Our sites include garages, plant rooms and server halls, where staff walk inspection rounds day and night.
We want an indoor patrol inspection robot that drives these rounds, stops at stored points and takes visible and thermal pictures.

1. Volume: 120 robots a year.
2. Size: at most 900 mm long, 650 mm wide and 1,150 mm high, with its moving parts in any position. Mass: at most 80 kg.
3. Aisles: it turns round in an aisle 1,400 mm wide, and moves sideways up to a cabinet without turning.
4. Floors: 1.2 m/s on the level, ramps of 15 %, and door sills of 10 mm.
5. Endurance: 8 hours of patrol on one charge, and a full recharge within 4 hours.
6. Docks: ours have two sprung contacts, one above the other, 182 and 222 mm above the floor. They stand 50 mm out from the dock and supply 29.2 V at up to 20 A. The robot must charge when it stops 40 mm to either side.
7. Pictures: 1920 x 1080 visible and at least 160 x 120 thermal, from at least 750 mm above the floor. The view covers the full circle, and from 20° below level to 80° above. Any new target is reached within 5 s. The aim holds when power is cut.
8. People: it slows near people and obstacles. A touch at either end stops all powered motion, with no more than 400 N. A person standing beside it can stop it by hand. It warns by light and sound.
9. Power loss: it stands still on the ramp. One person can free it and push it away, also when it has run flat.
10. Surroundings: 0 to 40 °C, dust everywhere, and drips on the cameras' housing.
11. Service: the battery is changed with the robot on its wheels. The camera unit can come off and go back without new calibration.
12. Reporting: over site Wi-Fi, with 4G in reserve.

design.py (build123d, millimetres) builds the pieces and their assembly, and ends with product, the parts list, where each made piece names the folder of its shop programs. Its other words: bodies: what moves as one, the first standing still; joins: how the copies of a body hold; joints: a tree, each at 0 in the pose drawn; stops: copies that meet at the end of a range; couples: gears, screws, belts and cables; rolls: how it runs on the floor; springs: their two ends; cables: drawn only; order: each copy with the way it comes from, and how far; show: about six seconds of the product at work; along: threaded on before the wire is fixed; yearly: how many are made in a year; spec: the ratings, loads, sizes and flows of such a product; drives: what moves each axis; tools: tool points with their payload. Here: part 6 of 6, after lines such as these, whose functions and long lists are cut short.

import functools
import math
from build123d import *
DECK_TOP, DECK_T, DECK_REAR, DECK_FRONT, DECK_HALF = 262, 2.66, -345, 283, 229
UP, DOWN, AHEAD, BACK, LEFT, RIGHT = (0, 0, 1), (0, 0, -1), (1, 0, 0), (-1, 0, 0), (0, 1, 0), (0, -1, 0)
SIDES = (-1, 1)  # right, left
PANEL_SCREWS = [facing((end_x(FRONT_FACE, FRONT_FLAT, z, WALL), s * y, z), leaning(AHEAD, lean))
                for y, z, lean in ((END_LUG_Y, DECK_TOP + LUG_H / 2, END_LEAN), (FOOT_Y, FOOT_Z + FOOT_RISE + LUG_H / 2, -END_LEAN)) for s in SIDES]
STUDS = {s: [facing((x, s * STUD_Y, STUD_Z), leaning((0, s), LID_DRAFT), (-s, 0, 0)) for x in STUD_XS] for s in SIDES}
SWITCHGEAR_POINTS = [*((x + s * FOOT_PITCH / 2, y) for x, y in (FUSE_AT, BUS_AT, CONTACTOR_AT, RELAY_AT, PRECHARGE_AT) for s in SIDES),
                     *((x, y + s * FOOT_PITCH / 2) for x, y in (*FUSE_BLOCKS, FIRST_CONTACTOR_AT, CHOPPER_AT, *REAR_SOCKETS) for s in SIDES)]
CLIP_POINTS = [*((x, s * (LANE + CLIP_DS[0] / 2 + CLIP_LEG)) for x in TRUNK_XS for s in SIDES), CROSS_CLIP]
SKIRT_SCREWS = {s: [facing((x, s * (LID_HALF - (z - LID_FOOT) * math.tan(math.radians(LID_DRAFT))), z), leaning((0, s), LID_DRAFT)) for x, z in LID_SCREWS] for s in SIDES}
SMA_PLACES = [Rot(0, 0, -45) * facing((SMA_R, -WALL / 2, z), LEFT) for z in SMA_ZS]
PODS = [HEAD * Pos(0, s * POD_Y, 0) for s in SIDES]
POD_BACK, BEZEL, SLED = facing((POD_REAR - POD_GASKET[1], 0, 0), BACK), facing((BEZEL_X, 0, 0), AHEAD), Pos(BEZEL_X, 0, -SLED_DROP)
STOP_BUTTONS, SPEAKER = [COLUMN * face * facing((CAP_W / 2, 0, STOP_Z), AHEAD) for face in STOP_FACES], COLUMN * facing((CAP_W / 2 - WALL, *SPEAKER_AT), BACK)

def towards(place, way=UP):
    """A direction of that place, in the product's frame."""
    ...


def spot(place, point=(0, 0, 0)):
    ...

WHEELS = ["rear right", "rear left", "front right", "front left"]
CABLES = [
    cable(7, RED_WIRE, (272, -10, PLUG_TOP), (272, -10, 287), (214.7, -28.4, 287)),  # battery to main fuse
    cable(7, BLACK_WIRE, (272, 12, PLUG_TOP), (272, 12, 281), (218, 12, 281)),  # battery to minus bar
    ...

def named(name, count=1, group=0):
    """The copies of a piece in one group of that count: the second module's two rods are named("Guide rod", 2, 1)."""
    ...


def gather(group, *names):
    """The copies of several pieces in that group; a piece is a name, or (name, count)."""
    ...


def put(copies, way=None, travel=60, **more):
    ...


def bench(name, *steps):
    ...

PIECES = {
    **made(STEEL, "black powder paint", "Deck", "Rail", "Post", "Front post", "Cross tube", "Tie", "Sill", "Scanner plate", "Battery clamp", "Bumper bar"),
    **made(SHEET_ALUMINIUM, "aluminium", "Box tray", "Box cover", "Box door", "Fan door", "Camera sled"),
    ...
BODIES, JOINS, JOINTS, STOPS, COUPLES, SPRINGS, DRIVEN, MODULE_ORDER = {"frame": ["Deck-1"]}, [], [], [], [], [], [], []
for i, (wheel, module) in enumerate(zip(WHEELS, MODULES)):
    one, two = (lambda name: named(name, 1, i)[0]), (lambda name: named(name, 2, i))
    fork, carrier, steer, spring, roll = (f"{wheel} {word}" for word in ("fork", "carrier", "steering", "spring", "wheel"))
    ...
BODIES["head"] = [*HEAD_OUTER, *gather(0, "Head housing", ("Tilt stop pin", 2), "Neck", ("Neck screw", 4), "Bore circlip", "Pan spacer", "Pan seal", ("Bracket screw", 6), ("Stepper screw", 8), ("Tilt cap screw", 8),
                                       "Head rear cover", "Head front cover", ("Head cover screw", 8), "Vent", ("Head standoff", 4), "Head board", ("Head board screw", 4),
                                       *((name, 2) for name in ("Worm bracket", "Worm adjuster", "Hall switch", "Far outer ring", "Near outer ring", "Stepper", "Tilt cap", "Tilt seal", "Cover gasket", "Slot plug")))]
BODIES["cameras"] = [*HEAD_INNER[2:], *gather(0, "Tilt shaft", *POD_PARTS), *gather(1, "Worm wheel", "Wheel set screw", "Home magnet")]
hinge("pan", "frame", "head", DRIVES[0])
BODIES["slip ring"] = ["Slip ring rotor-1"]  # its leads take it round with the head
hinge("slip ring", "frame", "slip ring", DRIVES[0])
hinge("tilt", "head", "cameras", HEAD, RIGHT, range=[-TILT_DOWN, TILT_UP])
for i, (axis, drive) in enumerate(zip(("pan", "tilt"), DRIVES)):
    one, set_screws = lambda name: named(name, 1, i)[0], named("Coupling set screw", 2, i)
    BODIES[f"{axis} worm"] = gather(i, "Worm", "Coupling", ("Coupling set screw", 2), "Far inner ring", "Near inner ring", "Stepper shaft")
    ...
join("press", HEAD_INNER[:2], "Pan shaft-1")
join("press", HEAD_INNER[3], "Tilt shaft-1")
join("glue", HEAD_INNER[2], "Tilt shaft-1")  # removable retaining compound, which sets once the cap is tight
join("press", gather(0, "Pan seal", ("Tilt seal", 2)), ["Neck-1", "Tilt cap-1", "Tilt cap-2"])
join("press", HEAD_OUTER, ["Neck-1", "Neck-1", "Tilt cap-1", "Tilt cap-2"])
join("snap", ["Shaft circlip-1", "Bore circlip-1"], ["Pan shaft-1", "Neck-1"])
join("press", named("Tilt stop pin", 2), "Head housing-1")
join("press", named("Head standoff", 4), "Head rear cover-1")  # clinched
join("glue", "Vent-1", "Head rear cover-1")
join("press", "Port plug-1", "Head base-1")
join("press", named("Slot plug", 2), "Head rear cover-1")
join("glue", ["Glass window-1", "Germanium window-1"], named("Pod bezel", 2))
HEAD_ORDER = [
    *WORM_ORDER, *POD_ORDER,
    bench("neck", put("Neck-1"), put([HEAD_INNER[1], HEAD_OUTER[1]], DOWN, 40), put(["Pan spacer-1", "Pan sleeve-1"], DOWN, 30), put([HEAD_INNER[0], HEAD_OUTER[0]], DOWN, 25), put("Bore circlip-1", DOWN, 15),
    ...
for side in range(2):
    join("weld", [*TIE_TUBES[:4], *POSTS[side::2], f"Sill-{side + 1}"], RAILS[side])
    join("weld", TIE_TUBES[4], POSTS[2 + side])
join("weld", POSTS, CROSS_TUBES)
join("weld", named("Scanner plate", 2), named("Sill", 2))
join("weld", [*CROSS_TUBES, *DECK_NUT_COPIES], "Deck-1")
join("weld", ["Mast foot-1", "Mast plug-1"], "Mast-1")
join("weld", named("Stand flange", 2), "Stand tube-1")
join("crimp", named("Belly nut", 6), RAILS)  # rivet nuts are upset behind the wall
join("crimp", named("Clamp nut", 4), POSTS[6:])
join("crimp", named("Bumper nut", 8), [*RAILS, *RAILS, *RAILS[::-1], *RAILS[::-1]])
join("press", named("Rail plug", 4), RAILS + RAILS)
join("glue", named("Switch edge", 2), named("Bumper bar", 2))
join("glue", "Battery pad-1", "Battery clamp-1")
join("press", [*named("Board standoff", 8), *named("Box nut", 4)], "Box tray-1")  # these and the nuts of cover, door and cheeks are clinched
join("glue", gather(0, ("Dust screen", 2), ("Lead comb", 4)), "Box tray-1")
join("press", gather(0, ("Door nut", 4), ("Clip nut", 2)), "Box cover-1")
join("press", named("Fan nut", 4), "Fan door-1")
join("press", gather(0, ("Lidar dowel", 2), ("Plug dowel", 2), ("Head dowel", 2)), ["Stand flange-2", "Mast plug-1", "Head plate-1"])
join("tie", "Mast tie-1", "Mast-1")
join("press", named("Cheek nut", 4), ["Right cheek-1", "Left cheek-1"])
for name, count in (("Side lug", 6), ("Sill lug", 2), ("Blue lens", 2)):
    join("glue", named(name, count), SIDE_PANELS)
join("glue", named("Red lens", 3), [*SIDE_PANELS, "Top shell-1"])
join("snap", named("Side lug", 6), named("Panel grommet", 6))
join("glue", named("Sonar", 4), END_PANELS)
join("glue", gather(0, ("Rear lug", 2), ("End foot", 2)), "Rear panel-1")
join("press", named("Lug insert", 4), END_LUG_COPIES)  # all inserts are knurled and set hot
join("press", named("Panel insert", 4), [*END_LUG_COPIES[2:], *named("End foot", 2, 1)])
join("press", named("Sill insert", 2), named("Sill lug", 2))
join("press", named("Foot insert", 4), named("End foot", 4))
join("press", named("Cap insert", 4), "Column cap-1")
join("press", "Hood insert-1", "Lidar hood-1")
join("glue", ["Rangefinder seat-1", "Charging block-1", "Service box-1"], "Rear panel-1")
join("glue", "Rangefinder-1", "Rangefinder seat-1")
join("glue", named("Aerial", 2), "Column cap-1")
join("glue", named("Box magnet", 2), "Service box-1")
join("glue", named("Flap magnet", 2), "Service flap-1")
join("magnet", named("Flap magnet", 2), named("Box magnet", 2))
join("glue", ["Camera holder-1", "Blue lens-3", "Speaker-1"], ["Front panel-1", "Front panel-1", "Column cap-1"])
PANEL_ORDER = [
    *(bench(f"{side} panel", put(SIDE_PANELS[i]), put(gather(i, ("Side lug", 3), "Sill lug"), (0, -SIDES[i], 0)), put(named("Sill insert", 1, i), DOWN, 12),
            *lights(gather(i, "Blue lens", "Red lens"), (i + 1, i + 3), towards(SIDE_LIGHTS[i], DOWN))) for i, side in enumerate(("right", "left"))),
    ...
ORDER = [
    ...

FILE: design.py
    put(named("Rail plug", 2), BACK, 20), put(named("Rail plug", 2, 1), AHEAD, 20), put(named("Flank scanner", 2), UP, 40), put(named("Scanner screw", 4), UP, 20),
    put(named("Clip post", 5), UP), *(put(copy, path=[[0, 0, -40], [0, math.copysign(DECK_HALF, y), 0]]) for copy, (_, y) in zip(named("Clip post screw", 5), CLIP_POINTS)),
    *(bench(f"front lug {k + 1}", put(f"Front lug-{k + 1}"), put(f"Lug insert-{k + 3}", DOWN, 12), put(f"Panel insert-{k + 1}", towards(PANEL_SCREWS[k]), 12)) for k in range(2)),
    put(["@front lug 1", "@front lug 2"], UP), put(named("Lug screw", 2, 1), DOWN, 40),
    *MODULE_ORDER,
    put(gather(0, ("Wheel driver", 2), "Fuse", "Minus bar", ("Contactor", 2), "Precharge resistor", "Brake chopper", "Safety relay", ("Fuse block", 2), ("Rear socket", 2), ("Rubber mount", 6)), UP, 200),
    put(gather(0, ("Driver screw", 8), ("Switchgear screw", len(SWITCHGEAR_POINTS))), UP, 200), put(named("Mount screw", 6), DOWN, 15),
    bench("control box", put("Box tray-1"), put(named("Board standoff", 4), BACK, 15), put(named("Board standoff", 4, 1), AHEAD, 15), put(named("Box nut", 4), DOWN, 10), put(named("Dust screen", 2), DOWN, 10),
          put(named("Lead comb", 2), AHEAD, 15), put(named("Lead comb", 2, 1), BACK, 15),
          put("Power board-1", path=[[20, 0, 0], [0, 0, 140]]), put(named("Board screw", 4), AHEAD, 15), put("Motion board-1", path=[[-20, 0, 0], [0, 0, 140]]), put(named("Board screw", 4, 1), BACK, 15),
          put(["Computer-1", "Router-1"], UP, 140), put(named("Unit screw", 4), DOWN, 15)),
    put("@control box", UP, 200), put(named("Tray screw", 6), UP, 150),
    bench("box cover", put("Box cover-1"), put(named("Clip nut", 2), DOWN, 15), put(named("Door nut", 2), LEFT, 15), put(named("Door nut", 2, 1), RIGHT, 15)), put("@box cover", UP, 150), put(named("Box screw", 4), UP, 15),
    put(gather(0, ("Trunk clip", 4), ("Lead clip", 3)), UP, 150), put(named("Clip screw", 7), UP, 150),
    bench("fan door", put("Fan door-1"), put(named("Fan nut", 4), RIGHT, 15), put("Fan-1", LEFT, 20), put("Fan filter-1", LEFT, 20), put(named("Fan screw", 4), LEFT, 40)),
    # The mast's leads are drawn in on the bench and plugged to the box before the shell goes on; their upper ends wait inside the mast, on a draw cord
    bench("mast", put("Mast foot-1"), put("Mast-1", UP), put("Mast plug-1", UP), put(named("Plug dowel", 2), UP, 20), put("Mast grommet-1", AHEAD, 15)), put("@mast", UP, 200), put(named("Mast bolt", 4), UP, 30),
    put("Mast tie-1", in_place="tied"),
    bench("stand", put("Stand flange-1"), put("Stand tube-1", UP), put("Stand flange-2", UP), put(named("Lidar dowel", 2), UP, 20), put("Stand grommet-1", BACK, 15)), put("@stand", UP, 200),
    *(put(named("Stand screw", 4)[k::2], path=[[0, 0, 120], [0, s * 30, 0], [0, 0, 150]]) for k, s in enumerate(SIDES)),

    # In service one screw frees a side panel. Behind it lie the fan's filter mat and a door on two thumb screws, which is tipped flat and drawn out through the cheek
    *(put(door, path=[[0, s * 5, 0], [0, 0, 250]]) for door, s in zip(("Box door-1", "@fan door"), SIDES)), *(put(named("Door screw", 2, i), (0, s, 0), 150) for i, s in enumerate(SIDES)),
    *(step for i, side in enumerate(("Right", "Left")) for step in (bench(f"{side} cheek", put(f"{side} cheek-1"), put(named("Cheek nut", 2, i), towards(SKIRT_SCREWS[SIDES[i]][0], DOWN), 10)),
                                                                    put(f"@{side} cheek", (0, SIDES[i], 0)), put(named("Panel grommet", 3, i), towards(STUDS[SIDES[i]][0]), 20))),
    put(named("Cheek screw", 8), UP, 15), *PANEL_ORDER,
    put("@top shell", UP, 500), *(put(named("Skirt screw", 2, i), towards(SKIRT_SCREWS[s][0]), 15) for i, s in enumerate(SIDES)),
    *(put(f"@{side} panel", towards(STUDS[s][0])) for side, s in zip(("right", "left"), SIDES)), put(named("Sill screw", 2), DOWN, 30), put("Belly plate-1", DOWN, 20), put(named("Belly screw", 6), DOWN, 25),
    bench("lidar", put("Lidar pedestal-1"), put(["Lidar-1", "Lidar top-1"], UP, 20), put(named("Lidar screw", 4), DOWN, 50)), put("@lidar", UP), put(named("Pedestal screw", 4), UP, 20),
    bench("hood", put("Lidar hood-1"), put("Hood insert-1", BACK, 15)), put("@hood", UP, 30), put("Hood set screw-1", AHEAD, 30),
    bench("column", put("Column cover-1"), put("Column cap-1", UP, 20), put(gather(0, ("Column screw", 4), ("Cap insert", 4)), UP, 100), put(named("Aerial", 2), UP), put("Brake button-1", LEFT), put("Panel nut-5", RIGHT, 25),
          *(step for k, button in enumerate(STOP_BUTTONS) for step in (put(gather(k, "Stop button", "Stop button head"), towards(button)), put(f"Stop button nut-{k + 1}", towards(button, DOWN), 45))),
          *(step for k, place in enumerate(SMA_PLACES) for step in (put(f"Aerial {name}-{k + 1}", path=[towards(place, (0, 0, out)), [0, 0, 60]]) for name, out in (("socket", -12), ("nut", 10)))),
          put("Speaker-1", path=[[-5, 0, 0], [0, 0, 70]])),
    # The leads are drawn out of the mast and plugged in the open cap
    put("@column", UP, 330), put("Mast grommet-2", AHEAD, 9), put(["Speaker plug-1", "Stop button plug-1"], UP), put("Cap lid-1", UP, 20),
    bench("head plate", put("Head plate-1"), put(named("Head dowel", 2), UP, 20)), put("@head plate", UP, 20), put(gather(0, ("Head plate screw", 4), ("Cap screw", 4)), UP, 35),
    put(["Head socket-1", "Head plug-1"], UP, 30), put(named("Socket screw", 2), UP, 20), *HEAD_ORDER,
    bench("rear bumper", put("Bumper bar-1"), put("Switch edge-1", BACK, 20)), put("@rear bumper", BACK, 110), put(named("Bumper screw", 4), path=[[0, 0, 55], [-120, 0, 0]]),
    put(named("Rear plug", 2), BACK, 80), put("@rear panel", path=[[-26, 0, 0], [0, 0, 30], [-120, 0, 0]]), put(named("Foot screw", 2), DOWN, 40), put(named("Lug screw", 2), DOWN, 250),
    # The battery goes in last. With the robot on its wheels, four screws free the front panel and the fuses behind it, and eight more the battery
    put("Battery-1", AHEAD, 450), bench("battery clamp", put("Battery clamp-1"), put("Battery pad-1", BACK, 10)), put("@battery clamp", AHEAD), put(named("Clamp screw", 4), AHEAD, 30),
    *(bench(f"front foot {k + 1}", put(f"End foot-{k + 3}"), put(f"Foot insert-{k + 3}", DOWN, 12), put(f"Panel insert-{k + 3}", towards(PANEL_SCREWS[k + 2]), 12)) for k in range(2)),
    bench("front bumper", put("Bumper bar-2"), put("Switch edge-2", AHEAD, 20), put(["@front foot 1", "@front foot 2"], UP), put(named("Foot screw", 2, 1), DOWN, 20)),
    put("@front bumper", AHEAD, 110), put(named("Bumper screw", 4, 1), path=[[0, 0, 55], [120, 0, 0]]), put("@front panel", path=[[45, 0, 0], [0, 0, 22], [100, 0, 0]]),
    *(put(f"{name}-{k + 1}", towards(place), 14) for name in ("Panel washer", "Panel screw") for k, place in enumerate(PANEL_SCREWS))]


def steered(angles):
    return {f"{wheel} steering": angle for wheel, angle in zip(WHEELS, angles)}


def panned(angle):
    return {"pan": angle, "slip ring": angle}


product = {
    "name": "Indoor patrol inspection robot",
    "yearly": 120,
    "pieces": PIECES,
    "bodies": BODIES,
    "joins": JOINS,
    "joints": JOINTS,
    "stops": STOPS,
    "couples": COUPLES,
    "springs": SPRINGS,
    "drives": DRIVEN,
    "rolls": {"along": list(AHEAD), "wheels": [[f"{wheel} wheel", f"Tyre-{i + 1}"] for i, wheel in enumerate(WHEELS)]},
    "tools": [{"on": "Pod bezel-1", "at": spot(PODS[0] * BEZEL), "payload_kg": 0.5}],
    "cables": CABLES,
    "order": ORDER,
    "show": [{"move": {"roll": 450}, "seconds": 1.5}, {"light": True, "seconds": 0.2}, {"move": {**panned(-135), "tilt": 50}, "seconds": 1.5}, {"move": {**panned(60), "tilt": -20}, "seconds": 1.5},
             {"move": {**steered((-45, 45, 45, -45)), **panned(0), "tilt": 0}, "seconds": 0.8}, {"move": steered((90, 90, 90, 90)), "seconds": 0.8}, {"move": steered((0, 0, 0, 0)), "seconds": 0.7},
             {"move": {"roll": 0}, "seconds": 1.2}],
    "spec": {"grams": 60000, "volts": 25.6, "watts": 140, "run_hours": 8},
}
